Subject: Self-driving lifting table for circuit board factories

Hello,

We equip circuit board factories. Operators there still carry panel carriers between stations of different heights. We want a mobile robot with a lifting table to do this, about 200 a year.

A loaded carrier weighs up to 100 kg and stands on a 600 × 600 mm base. Its centre of mass lies within 150 mm of the table's middle and up to 150 mm above it. The table surface must reach every height from 500 to 750 mm, and cross that range in 20 seconds. With the table down the robot should drive at 1.2 m/s or more and stop within 1.2 m. It must run an 8-hour shift on one charge.

The robot may be at most 800 mm wide and 900 mm long, must turn on the spot in a 1,200 mm aisle, and may weigh 160 kg empty. The floors are dry and indoors, with hollows up to 10 mm deep. They carry printed position codes on a 1,000 mm grid. Our 48 V charging docks have two spring contacts, one above the other, 111 and 133 mm above the floor on the robot's centreline. They stand out 60 mm.

People walk beside these robots, so ISO 3691-4 applies. Nobody may be able to reach into the lift, and no grease or wear dust may get out onto the panels. If power fails, the load must stay up. One person must then be able to lower it and roll the robot aside, even with a flat battery.

Our technicians must reach the fuses with the table at any height, and change the battery without taking the lift off.

Regards

**Design reasoning**

**What the load asks of the machine**

I take the empty robot as 130 kg, so 230 kg laden. Table, top plate and half the lifting arms add about 30 kg to the payload, so the lift raises 130 kg, or 1.27 kN. A load 150 mm off centre tilts the table with 981 N × 0.15 m = 147 N m. Stopping from 1.4 m/s at 1.2 m/s² takes 0.82 m, plus 0.11 m for 80 ms of delay.

**A lift that leaves the middle free**

The floor camera belongs on the turning axis, where a turn doesn't shift its view. The wheel motors end 28 mm to either side of it. A lifting column must therefore start above them, on a deck at about 200 mm. Under a table at 500 mm that leaves some 280 mm for a 250 mm stroke. About 30 mm of guide overlap can't hold 147 N m, so the column would have to telescope.

A single-stage scissor that reaches 750 mm needs 552 mm arms, 540 mm between end pins when lowered. It would need a deck some 660 mm long, under an equally long cover. Two stages with 340 mm arms need 333 mm and stand on a 452 mm square deck, as a unit built on the bench. The price is double the screw force and more joints. Between 12° and 53° the table top travels from 450 to 852 mm.

**The screw works hardest at the bottom**

The nut force is 2 × 1.27 kN × cot 12° = 12 kN, about 13.3 kN with friction. It falls to about 2.1 kN at the top. On a 5 mm lead, 13.3 kN needs 13,300 × 0.005 / (2π × 0.9) = 11.8 N m. A 1.27 N m servo motor through 15:1 gives about 17.5 N m, the reducer stands 44 N m, and the 25 × 5 ball screw is rated 16.9 kN.

Motor and reducer hang in a window of the deck and drive the screw through two equal steel gears. A belt would save grease, but if it broke, the load would run past the motor's brake. That brake holds 2 × 15 = 30 N m at the screw, against the load's 8. A second brake on the screw holds 15 N m.

One 7075 aluminium anchor bar carries both the screw's thrust bearings and the fixed arm pins, so the pull closes inside it and doesn't bend the deck. The nut bar is C45 steel: half the force, on an 84 mm lever from the nut's flange out to the arm, gives 559 N m, or 135 MPa beside the nut's bore, at every lift of a centred load from the bottom.

The arms are S355, 40 × 12 mm. A centred load bends each lower arm with 159 N m, which is 61 MPa across the bush hole. With the load 150 mm to one side it is about 143 MPa, and the pull along the arm brings that to about 180, half the yield. Profile rails guide both sliding ends, because play there grows at the edge of a wide table.

**Wheels that grip harder when loaded**

On a rigid frame, a 10 mm hollow would leave a drive wheel hanging. Sprung wheels press equally hard at any payload, so they must be set for the full one. I use rockers: each has a drive wheel in front of its pivot and a castor behind, and two more castors stand at the front. The wheels then take about a quarter of the payload. They carry an estimated 450 N empty and 700 N laden. The ±3.5° of swing follows a 13 mm hollow.

Accelerating 230 kg at 1.2 m/s² against 45 N of rolling drag takes 321 N, or 14.4 N m per wheel. Motor and 20:1 reducer give 23 N m. At 3,000 rpm the 180 mm wheels run at 1.4 m/s. A side force of 210 N at the tyre would bend the reducer's 14 mm shaft with 19 N m, so each hub runs on two 70 × 90 bearings on a fixed spindle and the reducer carries torque only. The front castors see about 600 N each at rest with the load 150 mm forward, and are rated for 120 kg. All four castors have conductive tyres, because the drive wheels' rubber doesn't lead charge to the floor.

**Frame, covers and table at 200 a year**

At this volume the frame is laser-cut and bent steel, mostly S235, welded. Welding pulls the walls, so their deck flanges are faced afterwards in one cut. The deck is 10 mm plate with milled seats for the rails. Hubs, spindles and gears are turned, the lift's bars and blocks milled. The large covers are vacuum-formed ABS, 3 mm thick with 3° of draft. Flat strips round the body are cut and bent from sheet. The table is 15 mm phenolic laminate, 720 mm square, in a static-dissipative grade, because plain laminate would hold a carrier's charge.

A bought pleated bellows closes the lift's sides, but air still passes the deck: through two open ports, round the lift motor and over the deck's edge. A printed case shuts in the driving gear below the deck.

**Seeing, stopping and being rescued**

A laser scanner looks out of a slot between 152 and 184 mm, an obstacle camera sits below it, and three distance sensors watch flanks and rear. Foam bumpers with contact strips stand 25 mm proud at the ends. Two stop buttons sit on diagonal corners. A safety controller cuts motor torque and two contactors in series, and all brakes close.

With power off, relays put a resistor on each phase of the lift motor. A spring-return key then frees the lift's brakes and the load sinks, braked by its own motor. Turned the other way, the key frees the wheels. A socket beside it takes an outside 24 V pack when the battery is flat.

**Leads that hang without strain**

Nothing electrical sits on the platform yet, so no cable moves with it; the table's contact edges will need one that does. The wheel motors' cables have slack for the rockers, and the rear panel's leads lie in loops, so that it can be laid aside. Looms cross the walls over the top edge or through grommets in 40 mm holes, and hang in saddles, so no plug bears their weight. The drives give their heat to an aluminium tray, without a fan.

**Building it and getting back in**

The drive units slide into the welded frame from the sides. The finished lift is bolted on, the electrics tray goes in from the front and the battery from the rear. Then come bands, covers, bellows and table.

Four screws release the front cover, with drives and fuses behind it. The battery slides out once the rear panel and its door are off. Gears, screw brake and nut are reached by loosening the bellows' lower cuff.

**Check against the brief**

- Payload 100 kg: to be tested, for the life of the lift's thrust bearings and for the nut bar with its carriages under an off-centre load. Tipping doesn't limit it: its centre would have to lie over 355 mm back to lift the front castors at rest, and 220 mm back in a raised emergency stop from reverse, against the brief's 150 mm. With the load to one side, one arm can pull the nut bar harder than the other only as far as the bar's two carriages keep it square. At their static limit of about 100 N m each, over the 203 mm between the arms, that adds 1 kN to 6.65 kN. At the nut's bore the carriage takes this 1 kN × 0.102 m back, so the 135 MPa stays. The test must show that the carriages stay below their limit.
- Heights 500 to 750 mm: met, 450 to 852 mm.
- Lifting time: met. A steady 25 mm/s covers the whole 402 mm in 16 s.
- Size: met, 720 mm wide and 806 mm long over the bumpers. The carrier's 600 mm base fits the table with 60 mm to spare on every side. The table's contact edges may take the width to 800 mm.
- Turning: met, a 1,015 mm circle, or 1,131 mm at most with contact edges that make the table 800 mm square.
- Mass: about 130 kg estimated. It may end nearer 137 kg, still under 160. To be weighed.
- Speed: met, 1.4 m/s with the table down. Raised, I limit it to 0.3 m/s.
- Stopping: 0.93 m calculated, to be tested.
- Shift: to be tested. 960 Wh over 8 hours allows 120 W, of which electronics take about 45 W.
- Hollows: to be tested. The rockers follow 13 mm, but with the load well forward a drive wheel may lose grip in a hollow. If it does, the rocker's pivot must move nearer the wheel.
- Floor codes: met in layout, with the camera on the turning axis; reading at speed to be tested.
- Dock: met. The contacts sit 111 and 133 mm above the floor and lie 36 mm inside the bumper's line, within the dock's 60 mm.
- ISO 3691-4: missed as long as the table has no contact edges; the rest is to be assessed.
- Closed lift: met by the bellows against reaching in. Tightness to grease and dust isn't shown: the deck's ports need filters, and the gaps round the lift motor and between deck and covers need seals. The model has neither yet; with them it is to be tested.
- Power failure: two brakes hold the load. Lowering and rolling aside by hand are to be tested; near the top I expect only about 2 mm/s. Should friction hold the load there, the screw needs a hand drive.
- Service access: met. The front cover ends at 133 mm, and the table's underside never comes below 435 mm. The 222 mm wide battery passes between frame flanges 230 mm apart.

Weak spots, all still open:

- With the load raised and 150 mm forward, grip allows only about 1.2 m/s² at a friction of 0.6, which leaves no margin. The emergency ramp with the table up must be set lower than that; from 0.3 m/s even 0.5 m/s² takes only 0.09 m plus the delay.
- The table overhangs the side bumpers by 66 mm, and nothing touches first there. It could press someone against a wall, so before release the table's sides and corners need contact edges that stop the robot, within the 800 mm of width. Still to be worked out are how 15 mm of laminate holds them, how far they must give until the robot stands, and how their cable follows the 402 mm of lift inside the bellows.
- Near the bottom of the stroke the screw pulls with 13.3 kN. Unless both 7204 thrust bearings share the pull, one carries it all. At rest that is within its rating, but it shortens the bearing's life. Before release, either a pair matched to share the pull must be ordered, or the life of one bearing alone worked out.
- The earthing of a carrier on the moving robot is still missed. The table leads charge through its screws to the upper plate, and the front castors lead it from the frame to the floor, but the lift's bushes between them are lined with PTFE and can't be relied on to conduct. A lead from the upper plate to the deck must bridge them, and its route has to be worked out together with that of the contact edges' cable. The model doesn't have the contact edges, their cable or this lead.

design.py (build123d, millimetres) builds the pieces and their assembly, and ends with product, the parts list, where each made piece names the folder of its shop programs. Part 1 of 4:

FILE: design.py
import functools
import math

from build123d import *


# The front is at -y. An inset is measured inward from the body's outline.

# ---- Body outline and formed covers
WIDTH, LENGTH = 580, 756
END_R, CORNER_R = 1000, 85
CORNER_X = WIDTH / 2 - CORNER_R
END_Y = END_R - LENGTH / 2  # centre of the front arc
CORNER_Y = math.sqrt((END_R - CORNER_R) ** 2 - CORNER_X**2) - END_Y
LEAN = math.degrees(math.asin(CORNER_X / (END_R - CORNER_R)))  # where an end arc meets a corner
SHELL_Z, LEDGE_Z, SHELL_TOP, COVER_Z, COVER_TOP = 73, 152, 183, 184, 215
SHELL_WALL, DRAFT, SHELL_ROUND, COVER_ROUND = 3, 3, 7, 18
SLOT_BACK, SLOT_CORNER, WAIST = -255, 40, 2.5  # the scanner's slot runs out as a shallow waist
SHELL_OPENING = (536, 456, 60)  # lets the shell lift over the deck
SHELL_SCREWS = [(x, y) for x in (-168, 168) for y in (-236, 236)]
SCANNER_Y, SCANNER_D = -318, 56
EYE_Z, EYE_D = 109, 28
CAP_X, CAP_Z, CAP_D, CAP_HOLE = 133, 104, 23, 19
HATCH_W, HATCH_TOP = 276, 171  # rear opening for the panel and the battery
STATUS_Y, STATUS = -333, (52, 24, 6)
SEAM_Y, SEAM_GAP = 65, 1.5  # between the top cover and the rear cover

# ---- Black band, corner panels and lights
BAND_Z, BAND_INSET, BAND_T, BAND_GAP = 24, 9, 3, 1
RISER_X, RISER_TOP = 144, 128  # behind the panels
BUMPER_Z, BUMPER_H, BUMPER_Y = 26, 25, 90
BUMPER_END, BUMPER_SIDE, BUMPER_ROUND = 25, 4, 8  # proud of the body
DOOR_X, DOOR_POST_W, DOOR_SCREW, DOOR_LINK = HATCH_W / 2, 40, 10, 38  # the middle of the rear band is the battery's door
FLANK_SENSOR_Y, FLANK_SENSOR_Z, SENSOR_HOLE = 200, 61.5, 12.5
PANEL_X, PANEL_Y, PANEL_TOP = 160, 215, 134
PANEL_INSET, PANEL_WALL, PANEL_GAP, LENS_GAP = 1.5, 3, 1, 0.4
LENS_X, LENS_Y, LENS_Z, LENS_H, LENS_T = 165, 222, 57, 14, 3
LED_H, LED_T = 8, 2
PANEL_SCREW_X, PANEL_SCREW_Y, PANEL_SCREW_Z = 190, 238, 82
COVER_SCREWS = [(x, z) for x in (-152, 152) for z in (88, 118)]  # the front comes off for service
LED_LEAD_Y, LEAD_HOLE, BUMPER_LEAD_Y, BUMPER_LEAD_Z = 230, 5, 160, 42
STOP_ANGLE, STOP_Z, BUTTON_X, BUTTON_Z, BUTTON_HOLE, BEZEL_HOLE = 30, 114, 176, 109, 16.5, 20.5
SPEAKER_X, SPEAKER_D, SPEAKER_HOLE, SPEAKER_SLOTS = 188, 28, 22, (-8, 0, 8)

# ---- Bellows and table
BELLOWS_HALF, BELLOWS_CUT, FOLDS = 230, 120, 18
FOLD_DEPTH, BELLOWS_WALL = 20, 1.5  # the cloth lies double at cuffs and creases
FLANGE_HALF, FLANGE_IN, FLANGE_T = 226, 206, 12
FLANGE_SCREWS = [p for a in (-92, 92) for b in (-216, 216) for p in ((a, b), (b, a))]
CLAMP_T, CLAMP_H, CLAMP_WING, CLAMP_SCREWS = 2, 11, 80, (-72, 0, 72)
TABLE, TABLE_T, TABLE_R = 720, 15, 4
TABLE_SCREWS = [*(p for r in (-180, 180) for p in ((r, 0), (0, r))), *((x, y) for x in (-128, 128) for y in (-128, 128))]

# ---- Welded frame
BASE_Z, BASE_T = 26, 6
BASE_TOP = BASE_Z + BASE_T
WHEEL_NOTCH_X, WHEEL_NOTCH_Y = 200, 84
WALL_X, WALL_T, WALL_FRONT, WALL_NOSE = 139, 5, -332, 138
WALL_OUT = WALL_X + WALL_T
WALL_FLANGE_X, WALL_FLANGE_Y, WALL_TAB, WALL_RELIEF, WALL_STOCK = 184, 200, 20, 14, 0.5
WALL_WINDOW, WALL_WINDOW_Z = (116, 120, 16), 104
WALL_PORTS, WALL_PORT_D, SOCKET_HOLE = [(-232, 116), (170, 116)], 40, 32
REAR_Y, REAR_T, REAR_FLANGE_X, REAR_Z = 346, 2, 115, 74
REAR_SCREWS = [(x, z) for x in (-125, 125) for z in (97, 147)]
REAR_MID = 122
ISOLATOR_X, ISOLATOR_HOLE, POWER_BUTTON_X, ANTENNA_X = 72, 22.3, -68, -98
RELEASE_AT, RESCUE_AT = (POWER_BUTTON_X, -28), (ANTENNA_X, -28)  # key switch for the brakes and 24 V socket, above button and antenna
REAR_FITTINGS = [(POWER_BUTTON_X, 0), (ANTENNA_X, 0), RELEASE_AT, RESCUE_AT]
CHARGE_SCREWS, CHARGE_LEAD, REAR_SENSOR_AT = (-36, 36), 16, (0, -34)
CASTOR_X, CASTOR_Y, REAR_CASTOR_Y = 211, 265, 275
FRONT_CASTORS, REAR_CASTORS = ([(-CASTOR_X, y), (CASTOR_X, y)] for y in (-CASTOR_Y, REAR_CASTOR_Y))
CASTORS = FRONT_CASTORS + REAR_CASTORS
CASTOR_H, CASTOR_D, CASTOR_TRAIL, CASTOR_PITCH, CASTOR_ROOM, CASTOR_SWING = 78, 60, 20, 54, 54, 3
BRACKET_T, BRACKET_SPAN, BRACKET_TIP = 5, 112, 38
TAB_T, TAB_W, TAB_FOOT, TAB_TOP, TAB_SCREW_Z = 5, 20, 28, 72, 62
TAB_END_X, TAB_SIDE_Y = 132, 142
CABLE_BRIDGE, CABLE_BRIDGE_Y, CABLE_BRIDGE_TOP, DRIVER_HOLE = (2 * WALL_X, 24, 5), -109, 80, 11

# ---- Electrics
TRAY, TRAY_Y, TRAY_T, TRAY_LIFT = (268, 184, 8), -192, 5, 5
TRAY_TOP = BASE_TOP + TRAY_LIFT + TRAY_T
TRAY_SCREWS = [(x, TRAY_Y + y) for x, y in ((-124, -83), (124, -83), (-124, 83), (124, 53))]  # a driver reaches the rear two through the deck
DRIVES_X, DRIVE_BOX, DRIVE_PITCH = (-118, -86, -54), (30, 120, 52), 134
POWER_BOARD, POWER_BOARD_AT = (130, 90), (58, -220)
LIGHT_BOARD, LIGHT_BOARD_AT = (140, 54), (43, -143)
BOARD_T, BOARD_EDGE, BOARD_CORNER, BOARD_LIFT = 1.6, 5, 3, 10
POWER_PLUGS = {"battery": (-40, -30), "first contactor": (-12, -30), "second contactor": (16, -30), "converter": (-42, 30), "left": (-14, 30), "lift": (12, 30), "right": (38, 30)}
POWER_PLUGS |= {"precharge": (58, 20)}
LIGHT_PLUGS = {name: (x, 18) for name, x in zip(("screw brake", "front left", "front right", "rear right", "rear left", "status"), range(-41, 40, 16))}
LIGHT_PLUGS |= {"supply": (-21, -18), "safety": (15, -18), "navigation": (31, -18), "control": (49, -18), "drives": (-63, 9), "release": (-63, -8), "interlock": (-54, 20)}
BRAKE_BOARD, BRAKE_BOARD_AT, BRAKE_PLUGS = (140, 54), (-63, -69), {"drive": (-56, 0), "motor": (-46, 0), "interlock": (58, 0)}
CONTROL_BOX, CONTROL_Y, CONTROL_Z, CONTROL_PITCH = (64, 116, 34), -134, 134, 130
CONTACTORS_Y, CONTACTOR_Z, CONTACTOR_PITCH = (-176, -102), 152, 56
CONVERTER_BOX, CONVERTER_AT, CONVERTER_PITCH = (40, 70, 26), (88, -74), 82
FLOOR_EYE_D, FLOOR_EYE_PITCH, FLOOR_EYE_LIFT = 58, 70, 35  # on the turning axis, between the motors; it sees 95 across on the floor
BATTERY, BATTERY_Y = (222, 206, 132), 179
BATTERY_STUDS, BATTERY_SCREWS = ([(x, BATTERY_Y + y) for x in (-90, 90)] for y in (-113, 113))  # it slides under two studs and is screwed down at the rear
STUD_SLOT, STUD_FLARE = 7.6, 4
GUIDE, GUIDE_Y, GUIDE_PLAY, GUIDE_LEAD = (14, 230, 6), 90, 1, (10, 36)  # two strips lead the battery onto its studs
SHELF_T, SHELF_TOP, SHELF_W, SHELF_L, SHELF_FOOT, SHELF_NOSE = 3, 94, 84, 62, 30, -371
SHELF_SCREWS = [(x, SCANNER_Y + y) for x in (-60, 60) for y in (-20, 20)]
SCANNER_SCREWS = [(x, y) for x in (-22, 22) for y in (-22, 22)]
EYE_Y, EYE_SCREWS = -360, [(-20, 0), (20, 0)]

# ---- Drive wheels and suspension
TRACK, WHEEL_D, WHEEL_W, HUB_D, TREAD_ROUND = 480, 180, 40, 160, 4
AXLE_Z, WHEEL_X = WHEEL_D / 2, (TRACK - WHEEL_W) / 2
# Each swing arm is a rocker with a drive wheel at one end and a rear castor at the other, so the wheels' grip rises with the load.
# The body stands on the front castors and the two pivots. At rest 100 kg lifts it only with its centre on the table's rear edge, over 355 back.
# For travel the load's centre lies within 150 of the table's middle and 150 above it. The front castors would lift with it 305 back in a raised
# start, 270 back in a start with the table down, and 220 back in a raised emergency stop from reverse.
SWING_T, SWING_Y, SWING_Z, SWING_RANGE = 10, 170, 70, 3.5
SWING_X, SWING_OUT = CASTOR_X - SWING_T / 2, CASTOR_X + SWING_T / 2
SWING_EYE_R, SWING_HEAD_R, SWING_NECK_R, LOBE_R, SWING_TAIL = 24, 54, 30, 14, (REAR_CASTOR_Y + CASTOR_TRAIL - SWING_Y, 22)
SWING_STOPS_Y, SWING_BUFFER = (-97, 208), (20, 10, 6, 6)  # diameter, height, thread, stud
CASTOR_SEAT, CASTOR_SEAT_T = (76, 76, 6), 8
BOSS_D, SWING_PIN_D, SWING_BUSH, SWING_PLAY = 30, 16, (16, 18, 12, 24, 1), 0.6
SHOULDER_L, SHOULDER_THREAD = 60, (12, 18)  # ISO 7379; the nut seats on the shoulder and doesn't pinch the clevis
CLEVIS_T, CLEVIS_W, CLEVIS_EYE, RIB_T, RIB_H = 5, 44, 15, 5, 18
CLEVIS_GAP, CLEVIS_HALF = SHOULDER_L - 2 * CLEVIS_T, SHOULDER_L / 2
BOSS_L = CLEVIS_GAP - 2 * SWING_BUSH[4] - SWING_PLAY
SPINDLE_D, SPINDLE_T, SPINDLE_SPIGOT, SPINDLE_PCD, SPINDLE_BORE, SPINDLE_CUP = 102, 10, (66, 61, 3), 84, 27, 20
REDUCER_X = SWING_OUT + SPINDLE_CUP  # the reducers reach into the wheels and leave the middle to the floor camera
WHEEL_BEARING = (70, 90, 10, 78)  # 6814-2RS: bore, outside, width, inner ring
SPINDLE_SHOULDER, SHOULDER_D, SPINDLE_L, SPINDLE_SINK, PILOT_DEPTH = 14, 75, 38, (9.5, 5.5), 3.5
HUB_RECESS, HUB_LIP, HUB_PCD, HUB_HOLES = (106, 8), (84, 2), 104, (6, 136, 14)
DRIVE_FLANGE, DRIVE_QUILL, DRIVE_SPIGOT = (120, 8), (25, 19), (83, 10)
DRIVE_SPIGOT_D = WHEEL_BEARING[1] - 0.2  # the flange finds its place on the reducer's shaft before it is tightened
MUDGUARD_X, MUDGUARD_W, MUDGUARD_T, MUDGUARD_R, MUDGUARD_Z, MUDGUARD_TOE = WHEEL_X - 1, 47, 1.5, 104, AXLE_Z + 3, 128  # half an octagon on two legs
MUDGUARD_SCREWS = [(MUDGUARD_X + MUDGUARD_W / 2, y) for y in (-119, 119)]
CHEEK_X, CHEEK_BEND, CHEEK_LOW, CHEEK_ARCH = 213, 72, (110, 140), (AXLE_Z + 10, 62)  # its cheek stands over the swing arm, between tyre and controller

# ---- Servo motors and reducers of the 60 frame
FRAME_60, MOTOR_L, MOTOR_PCD, MOTOR_PILOT, SHAFT_D = 60, 128, 70, 50, 14
REDUCER_L, REDUCER_PILOT, REDUCER_PCD = 80, 40, 52
REDUCER_SHAFT, REDUCER_KEY, WHEEL_RATIO, LIFT_RATIO = 35, 25, 20, 15
KEY_W, KEYWAY = 5, 9.3  # DIN 6885 for a 14 shaft

# ---- Scissor lift
DECK, DECK_T, DECK_Z = (452, 452, 36), 10, 192
FIELD_DEPTH, FIELD_R, DECK_FIELD, UPPER_FIELD_Y = 2, 25, (160, -20), -110  # milled seats of rails and blocks: width and rear end of the wide part
DECK_TOP = DECK_Z + DECK_T
FIELD_Z = DECK_TOP - FIELD_DEPTH
DECK_SCREWS = [(x, y) for x in (-168, 168) for y in (-170, -60, 60, 170)]
DECK_WINDOW, DECK_WINDOW_Y = (82, 334, 8), -49
DECK_PORT, DECK_PORT_X, DECK_PORT_Y = (46, 100, 20), 125, -100
BEARER, BEARER_X, BEARER_Y, BEARER_SCREWS = (25, 175, 4), 140, 160, (12, 54)  # under the top cover's overhangs
BEARER_T = COVER_TOP - SHELL_WALL - DECK_TOP
ARM, ARM_W, ARM_T = 340, 40, 12
ANGLE, ANGLE_LOW, ANGLE_HIGH = 29.5, 12, 53
PIVOT_Y, PIVOT_Z = -166, 244
SPAN, RISE = ARM * math.cos(math.radians(ANGLE)), ARM * math.sin(math.radians(ANGLE))
SLIDER_Y, TOP_Z = PIVOT_Y + SPAN, PIVOT_Z + 2 * RISE
SLIDER_LOW, SLIDER_HIGH = (PIVOT_Y + ARM * math.cos(math.radians(a)) for a in (ANGLE_LOW, ANGLE_HIGH))
PIN_D, PIN_PLAY, PIN_HEAD, PIN_GROOVE, ARM_BUSH = 20, 0.05, (28, 3), (17, 7), (20, 23, 11.5, 30, 1.5)
SIDE_PLAY, INNER_X, SHIM = 0.2, 80.5, (20, 28, 1.5)  # DIN 988, picked from 0.3 to 2.5 at each bush: they take up plate tolerance and weld pull
SIDE_GAP = ARM_BUSH[4] + SHIM[2] + SIDE_PLAY
OUTER_X = INNER_X + ARM_T + SIDE_GAP
INNER_LUG, OUTER_LUG = INNER_X - SIDE_GAP, OUTER_X - SIDE_GAP
LUG_W, LUG_END, LUG_R, POCKET_R = 30, 20, 6, 9
PIN_SEAT = SIDE_PLAY + ARM_T + SIDE_GAP  # from the head to the lug
PIN_L = PIN_SEAT + LUG_W - 2
SHAFT_END = (16, 11.5)
TUBE_D, TUBE_WALL, TUBES_AT = 30, 3, (48, 120)
RAIL_X, RAIL_Y, RAIL_W, RAIL_L, RAIL_H, RAIL_PITCH = 58, 72, 15, 200, 28, 60
RAIL_FIELD = (-68, RAIL_X + RAIL_W / 2)  # the right rail lies against the seat's edge, and the left one is set from it
RAIL_SCREWS = [(x, RAIL_Y + (k - 1.5) * RAIL_PITCH) for x in (-RAIL_X, RAIL_X) for k in range(4)]
CARRIAGE_Y, CARRIAGE_PITCH = -31, 26
CARRIAGE_SCREWS = [(x + u * CARRIAGE_PITCH / 2, CARRIAGE_Y + v * CARRIAGE_PITCH / 2) for x in (-RAIL_X, RAIL_X) for u in (-1, 1) for v in (-1, 1)]
BRIDGE = (-52, -12)  # of the nut bar and the upper bar, from their pins
NUT_BAR_WING, NUT_BAR_MID = (FIELD_Z + RAIL_H - PIVOT_Z, 20), (36, 28)
UPPER_BAR_Z = (-17, 14)
BUFFER_D, BUFFER_L, BUFFER_X, BUFFER_STUD = 30, 25, 62, 12
DOWEL_D, DOWEL_L, DOWEL_HOLE = 5, 16, 11
DOWEL_SLOT = (7, DOWEL_D + 0.02)  # for the second dowel of each pair
ANCHOR_BRIDGE, ANCHOR_BORE = (26, 66), 38
ANCHOR_Z = (FIELD_Z - PIVOT_Z, ARM * math.sin(math.radians(ANGLE_LOW)) - PIN_D / 2 - BUFFER_L)  # the front knee's shaft lands on its buffers
ANCHOR_SCREWS, ANCHOR_DOWELS = ([(x, y) for x in (-63, 63) for y in ys] for ys in ((-2, 48), (23,)))
ANCHOR_FACE, ANCHOR_BACK = (PIVOT_Y + y for y in ANCHOR_BRIDGE)
THRUST_BEARING, END_BEARING = (20, 47, 14, 32), (20, 42, 12, 27)  # 7204 and 6004
THRUST_SHIM = (37, 46.8, 0.5)  # DIN 988 37 x 47, picked so that the seated motor plate just nips the outer rings
THRUST_DEPTH, THRUST_Y = THRUST_SHIM[2] + 2 * THRUST_BEARING[2], ANCHOR_FACE + THRUST_SHIM[2]
SCREW_D, LEAD, NUT_D, NUT_PCD, NUT_ANGLES = 25, 5, 40, 51, (0, 45, 135, 180, 225, 315)  # DIN 69051
NUT_SCREWS = [(NUT_PCD / 2 * math.cos(math.radians(a)), NUT_PCD / 2 * math.sin(math.radians(a))) for a in NUT_ANGLES]
NUT_SEAT = NUT_D + 0.5  # the nut finds its place on the screw before its flange is tightened
BRAKE_D, BRAKE_L, BRAKE_GAP, BRAKE_DISC, BRAKE_HUB, BRAKE_KEY = 80, 26, 0.3, 7.7, 30, (6, 12.8)  # permanent-magnet brake, size 08
BRAKE_PCD, BRAKE_FLOOR, BRAKE_GLAND = 62, 10, (-36, 26, 13)
SHOULDER_Y = ANCHOR_BACK + BRAKE_L + BRAKE_GAP + BRAKE_DISC
END_BLOCK, END_BLOCK_SCREWS, END_BLOCK_DOWELS, END_GAP = (88, 16, 72), (-36, 36), (-22, 22), 20
END_BLOCK_Y = SLIDER_LOW + BRIDGE[1] + END_GAP
STOP_W, STOP_L, STOP_H = 30, SLIDER_HIGH + BRIDGE[0] - BUFFER_L - ANCHOR_BACK, ANCHOR_Z[1] - ANCHOR_Z[0]
STOP_X, STOP_BLOCK_SCREWS = 57, (16, 40)
PROP_L, PROP_PARKED, PROP_SET = 30, [(-127, 110), (127, 110)], [(-80, 76), (80, 76)]  # set behind the raised nut bar's lugs, two shoulder screws prop the table for service
SWITCH_X, SWITCH_SCREWS, SWITCH_SLOT, SWITCH_GAP = 85, (-13, -23), 3, 2
SWITCHES_Y = (SLIDER_HIGH + BRIDGE[0] + 3, SLIDER_LOW + LUG_END - 0.5)  # each trips 5 of the table's travel before its stop
ZONE_ANGLES = (16, 36)  # each height switch sees the nut bar while the arms are flatter than its angle
ZONES_Y = [PIVOT_Y + ARM * math.cos(math.radians(a)) + LUG_END for a in ZONE_ANGLES]
SWITCHES_AT = [*((SWITCH_X, y) for y in SWITCHES_Y), *((-SWITCH_X, y) for y in ZONES_Y)]
GUARD_W, GUARD_T, GUARD_FRONT, GUARD_LIFT, GUARD_SCREWS = 92, 1.5, -18, 8, [(x, 56) for x in (-36, 36)]
GEAR_MODULE, GEAR_TEETH, PRESSURE_ANGLE, BACKLASH, GEAR_FACE, GEAR_HUB = 2.5, 30, 20, 0.1, 16, (30, 12)
GEAR_CENTRES, GEAR_L = GEAR_MODULE * GEAR_TEETH, GEAR_HUB[1] + GEAR_FACE
MOTOR_PLATE, MOTOR_PLATE_T, MOTOR_PLATE_BORE = (76, 32, 108), 10, 36
MOTOR_PLATE_SCREWS, MOTOR_PLATE_DOWELS = [(x, z) for x in (-30, 30) for z in (-23, 23)], [(x, 0) for x in (-30, 30)]
LIFT_MOTOR_Z = PIVOT_Z - GEAR_CENTRES
GEAR_Y = ANCHOR_FACE - MOTOR_PLATE_T
CASE_R, CASE_WALL, CASE_ENDS, CASE_FLANGE, CASE_TONGUE = 43, 2.5, (5, 35.5), (111, 4), (80, 8)  # the ends are measured forward from the gear's hub
CASE_SCREWS = [(x, y) for x in (-51, 51) for y in (-11, -30)]
UPPER_HALF, UPPER_T, UPPER_DROP = 204, 10, RAIL_H + UPPER_BAR_Z[1]
UPPER_WINDOWS = [(0, 0, 76, 320), (-118, 0, 56, 190), (118, 0, 56, 190)]
TOP_LUG_L, TOP_LUG_DOWN, TOP_LUG_SCREWS = 54, 16, (-15, 15)
TOP_LUG_X = OUTER_LUG - LUG_W / 2
UPPER_Z = TOP_Z + UPPER_DROP
TABLE_Z = UPPER_Z - FIELD_DEPTH + UPPER_T

# ---- Threads, screws and fits
PITCH = {3: 0.5, 4: 0.7, 5: 0.8, 6: 1, 8: 1.25, 12: 1.75}
TAP_DRILL = {3: 2.5, 4: 3.3, 5: 4.2, 6: 5, 8: 6.8, 12: 10.2}
CLEARANCE = {3: 3.4, 4: 4.5, 5: 5.5, 6: 6.6, 8: 9}
WELD_NUT, WELD_HOLE, WELD_COLLAR = (8, 14, 6.5), 10.6, (10.4, 0.9)  # DIN 929: thread, across flats, height; the cut hole takes the collar, 10.5 d11
HEX_KEY = {3: 2.5, 4: 3, 5: 4, 6: 5, 8: 6}
SOCKET_HEAD = {3: 5.5, 4: 7, 5: 8.5, 6: 10, 8: 13}
BUTTON_HEAD = {3: 5.7, 4: 7.6, 5: 9.5, 6: 10.5, 8: 14}
SUNK_HEAD = 2.24  # times the thread, ISO 10642
GROOVES = {20: (19, 1.3), 70: (68.2, 1.6)}  # DIN 471; flat snap ring SW 70
EDGE, SLIP, SEAT, GRIP = 0.5, 0.04, 0.01, 0.03  # lead-in chamfer; play of a spigot; play or grip of a bearing's inner ring; press fit

LOW = (Align.CENTER, Align.CENTER, Align.MIN)
HIGH = (Align.CENTER, Align.CENTER, Align.MAX)
CUT = Mode.SUBTRACT
UP, DOWN, LEFT, RIGHT, FRONT, BACK = (0, 0, 1), (0, 0, -1), (-1, 0, 0), (1, 0, 0), (0, -1, 0), (0, 1, 0)
SIDES = (-1, 1)


# ================================================================ shared features
def on(point, z_dir, x_dir=None):
    """The place at a point whose z axis looks along z_dir."""
    return Location(Plane(point, x_dir=x_dir, z_dir=z_dir))


def circle_of(count, diameter, start=0):
    turns = [math.radians(start + 360 * k / count) for k in range(count)]
    return [(diameter / 2 * math.cos(t), diameter / 2 * math.sin(t)) for t in turns]


def square_of(pitch):
    return [(u * pitch / 2, v * pitch / 2) for u in SIDES for v in SIDES]


def board_holes(size, at=(0, 0)):
    return [(at[0] + u * (size[0] / 2 - BOARD_EDGE), at[1] + v * (size[1] / 2 - BOARD_EDGE)) for u in SIDES for v in SIDES]


def turned(profile):
    """Adds the solid that a profile of (radius, z) sweeps about the z axis."""
    add(Solid.revolve(Face(Wire.make_polygon([(r, 0, z) for r, z in profile])), 360, Axis.Z))


def holes(points, d):
    """Round holes in the sketch that is being drawn."""
    with Locations(*points):
        Circle(d / 2, mode=CUT)


def drilled(places, d, depth):
    with Locations(*places):
        Cylinder(d / 2, depth, align=HIGH, mode=CUT)


def lead_in(places, d):
    """Chamfers the mouths of bores."""
    with Locations(*places):
        Cone(d / 2 - EDGE, d / 2 + EDGE, 2 * EDGE, align=HIGH, mode=CUT)


def both_faces(point, thickness):
    """The two mouths of a hole through a plate that lies on z = 0."""
    return [on((*point, 0), DOWN), on((*point, thickness), UP)]


def pilot_depth(d, depth):
    return depth + 2.5 * PITCH[d]


def tapped(places, d, depth):
    """Blind threads, each with the tap drill's hole under it."""
    drilled(places, d, depth)
    drilled(places, TAP_DRILL[d], pilot_depth(d, depth))


def countersunk(places, d, depth):
    with Locations(*places):
        CounterSinkHole(CLEARANCE[d] / 2, SUNK_HEAD * d / 2, depth, counter_sink_angle=90)


def bent(path, thickness, radius):
    """The section of a bent sheet whose middle follows the path; radius is the inner one."""
    with BuildSketch() as section:
        with BuildLine():
            FilletPolyline(*path, radius=radius + thickness / 2)
        trace(line_width=thickness)
    return section.sketch


def plan(inset=0):
    """The body seen from above."""
    r = CORNER_R - inset
    x, y = CORNER_X + r * math.sin(math.radians(LEAN)), CORNER_Y + r * math.cos(math.radians(LEAN))
    with BuildSketch() as outline:
        with BuildLine():
            for s in SIDES:
                side = s * (WIDTH / 2 - inset)
                ThreePointArc((s * x, s * y), (0, s * (LENGTH / 2 - inset)), (-s * x, s * y))
                RadiusArc((s * x, s * y), (side, s * CORNER_Y), r)
                Line((side, s * CORNER_Y), (side, -s * CORNER_Y))
                RadiusArc((side, -s * CORNER_Y), (s * x, -s * y), r)
        make_face()
    return outline.sketch


def on_front(x, z, inset):
    """A place on the front arc that looks outward; x is measured on the outline."""
    way = Vector(x, -math.sqrt(END_R**2 - x * x), 0) / END_R
    return on(Vector(0, END_Y, z) + way * (END_R - inset), way, UP)


def on_corner(side, angle, z, inset):
    way = Vector(side * math.sin(math.radians(angle)), -math.cos(math.radians(angle)), 0)
    return on(Vector(side * CORNER_X, -CORNER_Y, z) + way * (CORNER_R - inset), way, UP)


def on_side(side, y, z, inset):
    return on((side * (WIDTH / 2 - inset), -y, z), (side, 0, 0), UP)


def corner_zone(side, x, y):
    """The ground round a front corner, from x on the front to y on the side."""
    inner, outer = (on_front(side * x, 0, inset).position for inset in (40, -20))
    return Face(Wire.make_polygon([inner, outer, (side * WIDTH, outer.Y), (side * WIDTH, -y), (side * CORNER_X, -y)][::side]))


def corner_strip(side, x, y, outer, inner, z):
    """The strip between two insets round a front corner, at height z."""
    with BuildSketch(Plane.XY.offset(z)) as strip:
        add(plan(outer))
        add(plan(inner), mode=CUT)
        add(corner_zone(side, x, y), mode=Mode.INTERSECT)
    return strip.sketch


def octagon(half):
    """An outline that runs parallel to the bellows' crests."""
    flat = BELLOWS_HALF - BELLOWS_CUT - (BELLOWS_HALF - half) * math.tan(math.pi / 8)
    return [(half, -flat), (half, flat), (flat, half), (-flat, half), (-half, flat), (-half, -flat), (-flat, -half), (flat, -half)]


def rounded_octagon(half, radius):
    with BuildSketch() as outline:
        Polygon(*octagon(half), align=None)
        fillet(outline.vertices(), radius)
    return outline.sketch


def round_the_cuff(half, z):
    """The clamp screws' places on the four main flats, looking outward."""
    return [Rot(0, 0, turn) * on((x, -half, z), FRONT) for turn in (0, 90, 180, 270) for x in CLAMP_SCREWS]


HALF_TURN = Rot(0, 0, 180)
ENDS = (Location(), HALF_TURN)  # band, panels and buttons of the rear repeat the front


# ================================================================ covers
def drafted(z):
    """How far the shell's wall has leant in at that height."""
    return (z - SHELL_Z) * math.tan(math.radians(DRAFT))


def leaning(inset, low, high):
    """The body's outline at height low, drawn up to high with the draft."""
    with BuildPart() as prism:
        extrude(Plane.XY.offset(low) * plan(inset), high - low + 1, taper=DRAFT)
        split(bisect_by=Plane.XY.offset(high), keep=Keep.BOTTOM)
    return prism.part


@functools.cache
def shell_body(wall=0, below=0):
    """The lower shell as a solid or, with wall, the room inside it."""
    foot = SHELL_Z - below
    with BuildPart() as plinth:  # rises behind the scanner's slot
        add(leaning(wall + drafted(PANEL_TOP) + WAIST, PANEL_TOP, SHELL_TOP - wall))
        split(bisect_by=Plane((0, SLOT_BACK + wall, LEDGE_Z), z_dir=(0, 1, -math.tan(math.radians(DRAFT)))))
        fillet([e for e in plinth.faces().sort_by(Axis.Y)[0].edges() if abs(e.center().X) > CORNER_X], SLOT_CORNER - wall)
        fillet(plinth.edges().group_by(Axis.Z)[-1], SHELL_ROUND - wall)
    with BuildPart() as body:
        add(leaning(wall + drafted(foot), foot, LEDGE_Z - wall))
        fillet(body.edges().group_by(Axis.Z)[-1], SHELL_ROUND - wall)
        add(plinth.part)
    return body.part


def make_lower_shell():
    with BuildPart() as shell:
        add(shell_body())
        add(shell_body(SHELL_WALL, 1), mode=CUT)
        with BuildSketch(Plane.XY.offset(SHELL_TOP)):
            RectangleRounded(*SHELL_OPENING)
        extrude(amount=-SHELL_WALL, mode=CUT)
        drilled([(x, y, SHELL_TOP) for x, y in SHELL_SCREWS], CLEARANCE[6], SHELL_WALL)
        drilled([(0, SCANNER_Y, LEDGE_Z)], SCANNER_D + 2, SHELL_WALL)
        with Locations(*[(0, s * LENGTH / 2, 0) for s in SIDES]):  # each half of the band slides in with its panels
            Box(2 * WIDTH, LENGTH - 2 * PANEL_Y, PANEL_TOP, align=LOW, mode=CUT)
        with Locations((0, LENGTH / 2, 0)):
            Box(HATCH_W, 60, HATCH_TOP, align=LOW, mode=CUT)
    return shell.part


@functools.cache
def cover_body(wall=0, below=0):
    """The top cover as a solid or, with wall, the room inside it."""
    inset = wall + drafted(COVER_Z) - below * math.tan(math.radians(DRAFT))
    with BuildPart() as body:
        add(leaning(inset, COVER_Z - below, COVER_TOP - wall))
        fillet(body.edges().group_by(Axis.Z)[-1], COVER_ROUND - wall)
    return body.part


def deck_cover(end):
    """What lies in front of the seam (-1) or behind it (1)."""
    with BuildPart() as cover:
        add(cover_body())
        add(cover_body(SHELL_WALL, 1), mode=CUT)
        with BuildSketch(Plane.XY.offset(COVER_TOP)):
            add(rounded_octagon(FLANGE_IN, 10))
            with Locations((0, STATUS_Y)):
                RectangleRounded(*STATUS)
        extrude(amount=-SHELL_WALL, mode=CUT)
        drilled([(x, y, COVER_TOP) for x, y in FLANGE_SCREWS], CLEARANCE[5], SHELL_WALL)
        split(bisect_by=Plane((0, SEAM_Y + end * SEAM_GAP / 2, 0), z_dir=(0, end, 0)))
    return cover.part


def make_top_cover():
    return deck_cover(-1)


def make_rear_cover():
    return deck_cover(1)


def make_status_lens():
    with BuildPart() as lens:
        with BuildSketch():
            RectangleRounded(STATUS[0] - 2 * LENS_GAP, STATUS[1] - 2 * LENS_GAP, STATUS[2])
        extrude(amount=LENS_T)
    return lens.part


BAND_IN, BAND_TOP = BAND_INSET + BAND_T, SHELL_Z - BAND_GAP  # it slides out under the shell


def band_screws(inset):
    return [p for s in SIDES for p in (on_front(s * TAB_END_X, TAB_SCREW_Z, inset), on_side(s, TAB_SIDE_Y, TAB_SCREW_Z, inset))]


def panel_screws(side, inset):
    return [on_front(side * PANEL_SCREW_X, PANEL_SCREW_Z, inset), on_side(side, PANEL_SCREW_Y, PANEL_SCREW_Z, inset)]


def cover_screws(inset):
    return [on_front(x, z, inset) for x, z in COVER_SCREWS]


CAP_PLACE = on_front(CAP_X, CAP_Z, PANEL_INSET)
STOP_PLACE = on_corner(-1, STOP_ANGLE, STOP_Z, BAND_INSET)
RESET_PLACE = on_front(-BUTTON_X, BUTTON_Z, BAND_INSET)
SPEAKER_PLACE = on_front(SPEAKER_X, BUTTON_Z, BAND_IN + 0.1)


def door_post(side, inset):
    return on_front(side * DOOR_X, TAB_SCREW_Z, inset)


def post_screws(way, inset):
    """On both door posts, the screw of the door (-1) or of the corner band (1)."""
    return [door_post(s, inset) * Pos(0, -s * way * DOOR_SCREW) for s in SIDES]


def door_links(way):
    """Where the bumper's links pass the door (-1) or the corner bands (1)."""
    return [on_front(s * (DOOR_X + way * DOOR_LINK), BUMPER_LEAD_Z, BAND_INSET) for s in SIDES]


FLANK_SENSORS = [on_side(s, FLANK_SENSOR_Y, FLANK_SENSOR_Z, BAND_INSET) for s in SIDES]


def rear_section(whole, side):
    """The door's share (0) of what runs round the rear, or a corner's."""
    seam = DOOR_X + BAND_GAP / 2 * (1 if side else -1)
    wedge = [on_front(s * seam, 0, inset).position for s, inset in ((-1, -60), (1, -60), (1, 40), (-1, 40))]
    with BuildPart() as section:
        add(whole)
        extrude(Face(Wire.make_polygon(wedge)), PANEL_TOP, dir=UP, mode=CUT if side else Mode.INTERSECT)
        if side:
            split(bisect_by=Plane((0, 0, 0), z_dir=(side, 0, 0)))
    return section.part


def band_blank():
    """The band round one end, with what front and rear have in common."""
    with BuildPart() as band:
        with BuildSketch(Plane.XY.offset(BAND_Z)):
            add(plan(BAND_INSET))
            add(plan(BAND_IN), mode=CUT)
            split(bisect_by=Plane.XZ.offset(BAND_GAP / 2))
        extrude(amount=BAND_TOP - BAND_Z)
        drilled(band_screws(BAND_INSET - 1)[1::2], CLEARANCE[6], BAND_T + 2)
        for side in SIDES:  # the corners rise behind the panels and take the blow on the stop button
            extrude(corner_strip(side, RISER_X, LENS_Y, BAND_INSET, BAND_IN, BAND_TOP), RISER_TOP - BAND_TOP, dir=UP)
            drilled(panel_screws(side, BAND_INSET - 1), 3, BAND_T + 2)
            drilled([on_side(side, LED_LEAD_Y, LENS_Z + LENS_H / 2, BAND_INSET), on_side(side, BUMPER_LEAD_Y, BUMPER_LEAD_Z, BAND_INSET)], LEAD_HOLE, BAND_T)
        drilled([place * Pos(0, 0, 1) for place in (STOP_PLACE, RESET_PLACE)], BUTTON_HOLE, BAND_T + 3)
        drilled([SPEAKER_PLACE * Pos(0, 0, BAND_T + 1)], SPEAKER_HOLE, BAND_T + 3)
    return band.part


def make_band():
    with BuildPart() as band:
        add(band_blank())
        drilled(band_screws(BAND_INSET - 1)[::2], CLEARANCE[6], BAND_T + 2)
        drilled(cover_screws(BAND_INSET - 1), 3, BAND_T + 2)
    return band.part


@functools.cache
def rear_band():
    """Drawn at the front, like the band that it repeats."""
    with BuildPart() as band:
        add(band_blank())
        drilled(FLANK_SENSORS, SENSOR_HOLE, BAND_T)
        for way in SIDES:
            drilled(post_screws(way, BAND_INSET - 1), CLEARANCE[6], BAND_T + 2)
            drilled([place * Pos(0, 0, 1) for place in door_links(way)], LEAD_HOLE, BAND_T + 2)
    return band.part


def make_button_band():
    return rear_section(rear_band(), -1)


def make_speaker_band():
    return rear_section(rear_band(), 1)


def make_battery_door():
    return rear_section(rear_band(), 0)


PANEL_IN = PANEL_INSET + PANEL_WALL


def corner_panel(side):
    """A bent sheet with a notch for the lens; it stands off the band on two spacers."""
    with BuildPart() as panel:
        extrude(corner_strip(side, PANEL_X + PANEL_GAP, PANEL_Y + PANEL_GAP, PANEL_INSET, PANEL_IN, LENS_Z), PANEL_TOP - PANEL_GAP - LENS_Z, dir=UP)
        extrude(corner_strip(side, LENS_X - LENS_GAP, LENS_Y - LENS_GAP, 0, BAND_INSET, LENS_Z), LENS_H + 0.05, dir=UP, mode=CUT)
        drilled(panel_screws(side, 0), CLEARANCE[3], BAND_INSET)
    return panel.part


def make_button_panel():
    with BuildPart() as panel:
        add(corner_panel(-1))
        drilled([place * Pos(0, 0, BAND_INSET) for place in (STOP_PLACE, RESET_PLACE)], BEZEL_HOLE, BAND_INSET)
    return panel.part


def make_speaker_panel():
    with BuildPart() as panel:
        add(corner_panel(1))
        with BuildSketch(Plane(SPEAKER_PLACE)):
            with Locations(*[(0, y) for y in SPEAKER_SLOTS]):
                SlotOverall(18, 3)
        extrude(amount=BAND_IN, both=True, mode=CUT)
    return panel.part


def make_front_cover():
    """Between the corner panels, and mounted like them; behind it lie the fuses and the drives."""
    zone = [on_front(s * PANEL_X, 0, inset).position for s, inset in ((-1, -20), (1, -20), (1, 40), (-1, 40))]
    with BuildPart() as cover:
        with BuildSketch(Plane.XY.offset(SHELL_Z)):
            add(plan(PANEL_INSET))
            add(plan(PANEL_IN), mode=CUT)
            Polygon(*((p.X, p.Y) for p in zone), align=None, mode=Mode.INTERSECT)
        extrude(amount=PANEL_TOP - PANEL_GAP - SHELL_Z)
        drilled([on_front(0, EYE_Z, 0)], EYE_D, BAND_INSET)
        drilled([CAP_PLACE * Pos(0, 0, 1)], CAP_HOLE, BAND_INSET)
        drilled(cover_screws(0), CLEARANCE[3], BAND_INSET)
    return cover.part


def make_light_lens():
    """Turned upside down it fits the other side."""
    with BuildPart() as lens:
        extrude(corner_strip(1, LENS_X, LENS_Y, PANEL_INSET, PANEL_INSET + LENS_T, -LENS_H / 2), LENS_H, dir=UP)
    return lens.part


def make_rear_panel():
    """A recessed tray in the shell's rear opening; it stands on z = 0 with its rims up."""
    half_w, half_h, reach = HATCH_W / 2 - PANEL_GAP, REAR_MID - REAR_Z, LENGTH / 2 - 8.5 - REAR_Y
    with BuildPart() as panel:
        for plane, half, width, tall in ((Plane.XZ, half_w, half_h, reach - 10), (Plane.YZ, half_h, half_w, reach)):
            mid = half - REAR_T / 2
            section = bent([(-mid, tall), (-mid, REAR_T / 2), (mid, REAR_T / 2), (mid, tall)], REAR_T, REAR_T)
            extrude(plane * section, width - 3 * REAR_T, both=True)
        with BuildSketch(Plane.XZ):  # the long rims follow the shell
            with Locations((0, reach - END_R)):
                Circle(END_R + 30)
                Circle(END_R - 0.01, mode=CUT)
        extrude(amount=LENGTH, both=True, mode=CUT)
        drilled([(x, REAR_MID - z, REAR_T) for x, z in REAR_SCREWS], CLEARANCE[5], REAR_T)
        drilled([(x, 0, REAR_T) for x in CHARGE_SCREWS], CLEARANCE[4], REAR_T)
        drilled([(x, y, REAR_T) for x, y in REAR_FITTINGS], BUTTON_HOLE, REAR_T)
        drilled([(*REAR_SENSOR_AT, REAR_T)], SENSOR_HOLE, REAR_T)
        for x, d in ((ISOLATOR_X, ISOLATOR_HOLE), (0, CHARGE_LEAD)):
            drilled([(x, 0, REAR_T)], d, REAR_T)
    return panel.part


# ================================================================ bellows and table
CUFF_HALF = FLANGE_HALF + BELLOWS_WALL


def make_bellows():
    """Pleated coated cloth, as sold for lift tables."""
    height, neck = TABLE_Z - COVER_TOP, FLANGE_T + 3
    step = (height - 2 * neck) / FOLDS / 2
    pleats = [(BELLOWS_HALF - FOLD_DEPTH * (k % 2), neck + k * step) for k in range(1, 2 * FOLDS)]
    creases = [(CUFF_HALF, 0), (CUFF_HALF, neck), *pleats, (CUFF_HALF, height - neck), (CUFF_HALF, height)]
    with BuildPart() as bellows:
        for inset, mode in ((0, Mode.ADD), (BELLOWS_WALL, CUT)):
            loft([Face(Wire.make_polygon([(x, y, z) for x, y in octagon(half - inset)])) for half, z in creases], ruled=True, mode=mode)
        drilled([p for z in (FLANGE_T / 2, height - FLANGE_T / 2) for p in round_the_cuff(CUFF_HALF, z)], CLEARANCE[4], BELLOWS_WALL)
    return bellows.part


def make_bellows_flange():
    with BuildPart() as flange:
        with BuildSketch():
            add(rounded_octagon(FLANGE_HALF, 6))
            add(rounded_octagon(FLANGE_IN, 10), mode=CUT)
        extrude(amount=FLANGE_T)
        countersunk([(x, y, FLANGE_T) for x, y in FLANGE_SCREWS], 4, FLANGE_T)
        tapped(round_the_cuff(FLANGE_HALF, FLANGE_T / 2), 4, 9)
    return flange.part


def make_clamp_strip():
    """It lies on z = 0; its wings bend down round the octagon's corners."""
    flat, wing = octagon(CUFF_HALF + CLAMP_T / 2)[1][1] + 0.4, CLAMP_WING * math.sqrt(0.5)
    path = [(-flat - wing, CLAMP_T / 2 - wing), (-flat, CLAMP_T / 2), (flat, CLAMP_T / 2), (flat + wing, CLAMP_T / 2 - wing)]
    with BuildPart() as strip:
        extrude(Plane.XZ * bent(path, CLAMP_T, CLAMP_T), CLAMP_H / 2, both=True)
        drilled([(x, 0, CLAMP_T) for x in CLAMP_SCREWS], CLEARANCE[4], CLAMP_T)
    return strip.part


def make_table():
    with BuildPart() as table:
        with BuildSketch():
            RectangleRounded(TABLE, TABLE, TABLE_R)
        extrude(amount=TABLE_T)
        chamfer(table.edges().group_by(Axis.Z)[-1], 1)
        countersunk([(x, y, TABLE_T) for x, y in TABLE_SCREWS], 8, TABLE_T)
        tapped([on((x, y, 0), DOWN) for x, y in FLANGE_SCREWS], 4, 9.5)
    return table.part


# ================================================================ frame
CONVERTER_SCREWS = [(CONVERTER_AT[0] + s * CONVERTER_PITCH / 2, CONVERTER_AT[1]) for s in SIDES]
FLOOR_EYE_SCREWS = [(0, s * FLOOR_EYE_PITCH / 2) for s in SIDES]
SWING_STOPS = [(s * CASTOR_X, y) for s in SIDES for y in SWING_STOPS_Y]
MUDGUARD_BOLTS, BRAKE_POSTS = [(s * x, y) for s in SIDES for x, y in MUDGUARD_SCREWS], board_holes(BRAKE_BOARD, BRAKE_BOARD_AT)
BASE_THREADS = {3: BRAKE_POSTS, 4: CONVERTER_SCREWS + FLOOR_EYE_SCREWS, 5: TRAY_SCREWS + SHELF_SCREWS + BATTERY_STUDS + MUDGUARD_BOLTS, 6: BATTERY_SCREWS + SWING_STOPS}


def make_base_plate():
    with BuildPart() as plate:
        with BuildSketch():
            add(plan(BAND_IN + 0.5))
            with Locations(*[(s * WIDTH / 2, 0) for s in SIDES]):
                RectangleRounded(WIDTH - 2 * WHEEL_NOTCH_X, 2 * WHEEL_NOTCH_Y, 10, mode=CUT)
            holes(FRONT_CASTORS, 2 * CASTOR_ROOM)
            holes(REAR_CASTORS, 2 * (CASTOR_ROOM + CASTOR_SWING))
            holes([(0, 0)], FLOOR_EYE_D)
            for d, points in BASE_THREADS.items():
                holes(points, d)
        extrude(amount=BASE_T)
    return plate.part


def make_battery_guide():
    """Its guiding edge is x = 0; turned over, it fits the other side."""
    (width, length, thick), (flare, lead) = GUIDE, GUIDE_LEAD
    with BuildPart() as guide:
        with BuildSketch():
            Polygon((0, 0), (width, 0), (width, length), (flare, length), (0, length - lead), align=None)
        extrude(amount=thick)
    return guide.part


CONTROL_SCREWS = [(CONTROL_Y + s * CONTROL_PITCH / 2, CONTROL_Z) for s in SIDES]
CONTACTOR_SCREWS = [(y + s * CONTACTOR_PITCH / 2, CONTACTOR_Z) for y in CONTACTORS_Y for s in SIDES]


def side_wall(threads):
    """The right wall as it is bent, with flanges for the deck, the shell and the rear panel."""
    mid, bend = WALL_X + WALL_T / 2, 2 * WALL_T
    deck, tab, tab_y = DECK_Z + WALL_STOCK, SHELL_TOP - SHELL_WALL, SHELL_SCREWS[1][1]
    nose, low, tail = -tab_y - WALL_TAB / 2, tab - bend - WALL_RELIEF, REAR_Y - bend
    with BuildPart() as wall:
        with BuildSketch(Plane.YZ.offset(WALL_X)):
            Polygon((WALL_FRONT, BASE_TOP), (tail - 8, BASE_TOP), (tail - 8, low), (nose, low), (nose, WALL_NOSE), (WALL_FRONT, WALL_NOSE), align=None)
        extrude(amount=WALL_T)
        for y, half, top in ((0, WALL_FLANGE_Y, deck), (-tab_y, WALL_TAB / 2, tab), (tab_y, WALL_TAB / 2, tab)):
            section = bent([(mid, low), (mid, top - WALL_T / 2), (WALL_FLANGE_X, top - WALL_T / 2)], WALL_T, WALL_T)
            extrude(Plane.XZ.offset(-y) * section, half, both=True)
        section = bent([(mid, tail - 8), (mid, REAR_Y - WALL_T / 2), (REAR_FLANGE_X, REAR_Y - WALL_T / 2)], WALL_T, WALL_T)
        extrude(Plane.XY.offset(2 * REAR_MID - low) * section, 2 * (low - REAR_MID), dir=UP)
        with BuildSketch(Plane.YZ.offset(WALL_X)):
            with Locations((0, WALL_WINDOW_Z)):
                RectangleRounded(*WALL_WINDOW)
            with Locations(*WALL_PORTS):
                Circle(WALL_PORT_D / 2)
            with Locations((SWING_Y, SWING_Z)):  # a socket reaches the swing nut from the battery's bay
                Circle(SOCKET_HOLE / 2)
            with Locations(*threads):
                Circle(4 / 2)
        extrude(amount=WALL_T, mode=CUT)
        drilled([(x, y, deck) for x, y in DECK_SCREWS if x > 0], WELD_HOLE, WALL_T)
        drilled([(x, y, tab) for x, y in SHELL_SCREWS if x > 0], 5, WALL_T)
        drilled([on((x, REAR_Y, z), BACK) for x, z in REAR_SCREWS if x > 0], 5, WALL_T)
    return wall.part


def wall_blank(side):
    with BuildPart() as wall:
        add(side_wall(CONTROL_SCREWS + CONTACTOR_SCREWS * (side > 0)))
        if side < 0:
            mirror(about=Plane.YZ, mode=Mode.REPLACE)
    return wall.part


def faced_wall(side):
    """Both deck flanges are faced in one cut on the welded frame, so that the deck isn't drawn crooked."""
    with BuildPart() as wall:
        add(wall_blank(side))
        split(bisect_by=Plane.XY.offset(DECK_Z), keep=Keep.BOTTOM)
    return wall.part


def make_right_wall():
    return faced_wall(1)


def make_left_wall():
    return faced_wall(-1)


def make_castor_bracket():
    """A channel over a front castor, welded to base plate and wall; the origin is on the swivel axis, at the castor's seat."""
    mid, foot, root = (BRACKET_SPAN + BRACKET_T) / 2, BASE_TOP - CASTOR_H, WALL_OUT - CASTOR_X
    with BuildPart() as bracket:
        section = bent([(-mid, foot), (-mid, BRACKET_T / 2), (mid, BRACKET_T / 2), (mid, foot)], BRACKET_T, BRACKET_T)
        extrude(Plane.YZ.offset(root) * section, BRACKET_TIP - root, dir=RIGHT)
        drilled([(x, y, BRACKET_T) for x, y in square_of(CASTOR_PITCH)], WELD_HOLE, BRACKET_T)
    return bracket.part

def make_band_bracket():
    """The origin is where the band's screw enters; x points up."""
    foot = BASE_TOP - TAB_SCREW_Z + TAB_T / 2
    with BuildPart() as bracket:
        extrude(Plane.XZ * bent([(TAB_TOP - TAB_SCREW_Z, -TAB_T / 2), (foot, -TAB_T / 2), (foot, -TAB_FOOT)], TAB_T, TAB_T), TAB_W / 2, both=True)
        drilled([(0, 0, 0)], 5, TAB_T)
    return bracket.part


def make_door_post():
    """Backs the seam between the battery door and a corner band; the origin is between their screws, and x points up."""
    with BuildPart() as post:
        with BuildSketch():
            with Locations((BASE_TOP - TAB_SCREW_Z, 0)):
                Rectangle(TAB_TOP - BASE_TOP, DOOR_POST_W, align=(Align.MIN, Align.CENTER))
            holes([(0, s * DOOR_SCREW) for s in SIDES], 5)
        extrude(amount=TAB_T)
    return post.part


def make_cable_bridge():
    """Welded between the walls, it carries the leads that cross the bay; a driver reaches a tray screw through it."""
    with BuildPart() as bridge:
        with BuildSketch():
            Rectangle(*CABLE_BRIDGE[:2])
            holes([(TRAY_SCREWS[2][0], 0)], DRIVER_HOLE)
        extrude(amount=CABLE_BRIDGE[2])
    return bridge.part


def mudguard(side):
    """A hood over the drive wheel, open outward; the cheek is bent from its front slope."""
    mid, foot, cheek = MUDGUARD_R + MUDGUARD_T / 2, BASE_TOP + MUDGUARD_T / 2, CHEEK_X + MUDGUARD_T / 2
    flat, rim = mid * math.tan(math.pi / 8), MUDGUARD_R - 2
    half = [(MUDGUARD_TOE, foot), (mid, foot), (mid, MUDGUARD_Z + flat), (flat, MUDGUARD_Z + mid)]
    slope = Plane((0, 0, MUDGUARD_Z), x_dir=RIGHT, z_dir=(0, -1, -1))
    with BuildPart() as guard:
        extrude(Plane.YZ.offset(MUDGUARD_X) * bent(half + [(-y, z) for y, z in half[::-1]], MUDGUARD_T, MUDGUARD_T), MUDGUARD_W, dir=RIGHT)
        extrude(slope * bent([(MUDGUARD_X, mid), (cheek, mid), (cheek, mid - 10)], MUDGUARD_T, MUDGUARD_T), CHEEK_BEND / 2, both=True)
        with BuildSketch(Plane.YZ.offset(CHEEK_X)):
            Polygon((-rim, CHEEK_LOW[0]), (0, CHEEK_LOW[1]), (0, MUDGUARD_Z + rim), (4 - flat, MUDGUARD_Z + rim), (-rim, MUDGUARD_Z + flat - 4), align=None)
            holes([(0, CHEEK_ARCH[0])], 2 * CHEEK_ARCH[1])
        extrude(amount=MUDGUARD_T)
        drilled([(x, y, BASE_TOP + MUDGUARD_T) for x, y in MUDGUARD_SCREWS], CLEARANCE[6], MUDGUARD_T)
        if side < 0:
            mirror(about=Plane.YZ, mode=Mode.REPLACE)
    return guard.part


def make_left_mudguard():
    return mudguard(-1)


def make_right_mudguard():
    return mudguard(1)


DRIVE_SCREWS, DRIVE_STUDS = ([(x, TRAY_Y + s * DRIVE_PITCH / 2) for x in DRIVES_X] for s in SIDES)  # a drive comes out forward once its one screw is out
BOARD_POSTS = board_holes(POWER_BOARD, POWER_BOARD_AT) + board_holes(LIGHT_BOARD, LIGHT_BOARD_AT)


def make_tray():
    with BuildPart() as tray:
        with BuildSketch():
            with Locations((0, TRAY_Y)):
                RectangleRounded(*TRAY)
            holes(TRAY_SCREWS, CLEARANCE[5])
            holes(DRIVE_SCREWS, 4)
            holes(DRIVE_STUDS, 5)
            holes(BOARD_POSTS, 3)
        extrude(amount=TRAY_T)
    return tray.part


def make_sensor_shelf():
    leg, top, foot = (SHELF_W - SHELF_T) / 2, SHELF_TOP - SHELF_T / 2, BASE_TOP + SHELF_T / 2
    toe = SHELF_W / 2 + SHELF_FOOT
    with BuildPart() as shelf:
        section = bent([(-toe, foot), (-leg, foot), (-leg, top), (leg, top), (leg, foot), (toe, foot)], SHELF_T, SHELF_T + 1)
        extrude(Plane.XZ.offset(-SCANNER_Y) * section, SHELF_L / 2, both=True)
        with BuildSketch(Plane.XY.offset(SHELF_TOP)):  # the nose carries the obstacle camera
            with Locations((0, SHELF_NOSE + 20)):
                RectangleRounded(60, 40, 4)
        extrude(amount=-SHELF_T)
        drilled([(x, y, BASE_TOP + SHELF_T) for x, y in SHELF_SCREWS], CLEARANCE[5], SHELF_T)
        drilled([(x, SCANNER_Y + y, SHELF_TOP) for x, y in SCANNER_SCREWS] + [(x, EYE_Y, SHELF_TOP) for x, _ in EYE_SCREWS], CLEARANCE[4], SHELF_T)
    return shelf.part


def circuit_board(size):
    with BuildPart() as board:
        with BuildSketch():
            RectangleRounded(*size, BOARD_CORNER)
            holes(board_holes(size), 3.2)
        extrude(amount=BOARD_T)
    return board.part


def make_power_board():
    return circuit_board(POWER_BOARD)


def make_light_board():
    return circuit_board(LIGHT_BOARD)


def make_brake_board():
    return circuit_board(BRAKE_BOARD)


# ================================================================ drive unit
SWING_AXLE = (-SWING_Y, AXLE_Z - SWING_Z)
SPINDLE_SCREWS, REDUCER_SCREWS = circle_of(4, SPINDLE_PCD), circle_of(4, REDUCER_PCD, 45)
MOTOR_SCREWS, HUB_SCREWS = circle_of(4, MOTOR_PCD, 45), circle_of(4, HUB_PCD, 45)


def stop_lobe(y):
    """The centre of the lobe that lands on the buffer at y when the arm has swung through its range."""
    swing, landed = math.radians(SWING_RANGE), BASE_TOP + SWING_BUFFER[1] + LOBE_R - SWING_Z
    return y - SWING_Y, (landed + abs(y - SWING_Y) * math.sin(swing)) / math.cos(swing)


def make_swing_arm():
    """The origin is on the pivot; x runs to the rear, where the tail stands on the castor's seat."""
    nose, heel = map(stop_lobe, SWING_STOPS_Y)
    with BuildPart() as arm:
        with BuildSketch():
            add(link(SWING_AXLE, SWING_HEAD_R, SWING_TAIL, LOBE_R))
            add(link(SWING_AXLE, SWING_HEAD_R, (0, 0), SWING_EYE_R))
            add(link(SWING_AXLE, SWING_NECK_R, nose, LOBE_R))
            add(link((0, 0), SWING_EYE_R, heel, LOBE_R))
            add(link(heel, LOBE_R, SWING_TAIL, LOBE_R))
            with Locations((REAR_CASTOR_Y - SWING_Y, CASTOR_H + CASTOR_SEAT_T - SWING_Z)):  # the castor swivels here
                RectangleRounded(2 * (CASTOR_ROOM + CASTOR_SWING), CASTOR_H, 10, align=(Align.CENTER, Align.MAX), mode=CUT)
            holes([(0, 0)], BOSS_D + 0.3)
            holes([SWING_AXLE], SPINDLE_SPIGOT[0])
            holes([(SWING_AXLE[0] + x, SWING_AXLE[1] + y) for x, y in SPINDLE_SCREWS], CLEARANCE[8])
        extrude(amount=SWING_T)
        lead_in(both_faces(SWING_AXLE, SWING_T), SPINDLE_SPIGOT[0])
    return arm.part


def link(a, ra, b, rb):
    """Two discs and what lies between their common tangents."""
    a, b = Vector(a), Vector(b)
    turn = math.degrees(math.acos((ra - rb) / (b - a).length))
    left, right = ((b - a).normalized().rotate(Axis.Z, t) for t in (turn, -turn))
    with BuildSketch() as shape:
        Polygon(*(tuple(p)[:2] for p in (a + right * ra, b + right * rb, b + left * rb, a + left * ra)), align=None)
        for centre, r in ((a, ra), (b, rb)):
            with Locations(centre):
                Circle(r)
    return shape.sketch


def make_swing_boss():
    with BuildPart() as boss:
        Cylinder(BOSS_D / 2, BOSS_L, align=LOW)
        Hole(SWING_BUSH[1] / 2)
        chamfer(boss.edges().filter_by(GeomType.CIRCLE), EDGE)
    return boss.part


def make_castor_seat():
    with BuildPart() as seat:
        with BuildSketch():
            RectangleRounded(*CASTOR_SEAT)
            holes(square_of(CASTOR_PITCH), 8)
        extrude(amount=CASTOR_SEAT_T)
    return seat.part


CLEVIS_EYES = [on((s * CLEVIS_HALF, 0, SWING_Z - BASE_TOP), (s, 0, 0)) for s in SIDES]


def make_clevis():
    """Stands on z = 0 under the middle of the swing pin."""
    leg, top = CLEVIS_HALF - CLEVIS_T / 2, SWING_Z - BASE_TOP + CLEVIS_EYE
    with BuildPart() as clevis:
        section = bent([(-leg, top), (-leg, CLEVIS_T / 2), (leg, CLEVIS_T / 2), (leg, top)], CLEVIS_T, 1.5 * CLEVIS_T)
        extrude(Plane.XZ * section, CLEVIS_W / 2, both=True)
        chamfer(clevis.edges().filter_by(Axis.X).group_by(Axis.Z)[-1], 7)
        drilled(CLEVIS_EYES, SWING_PIN_D, CLEVIS_T)
        lead_in(CLEVIS_EYES, SWING_PIN_D)
    return clevis.part


def make_clevis_rib():
    """Ties the clevis to the wall, x = 0; its corner is cut for the wall's seam."""
    with BuildPart() as rib:
        with BuildSketch() as outline:
            Rectangle(CASTOR_X - CLEVIS_HALF - WALL_OUT, RIB_H, align=Align.MIN)
            chamfer(outline.vertices().sort_by_distance((0, 0, 0))[0], 6)
        extrude(amount=RIB_T)
    return rib.part


def groove(z, d, width):
    """A groove down to diameter d, from z upward."""
    add(Solid.make_cylinder(d / 2 + 4, width, Plane.XY.offset(z)) - Solid.make_cylinder(d / 2, width, Plane.XY.offset(z)), mode=CUT)
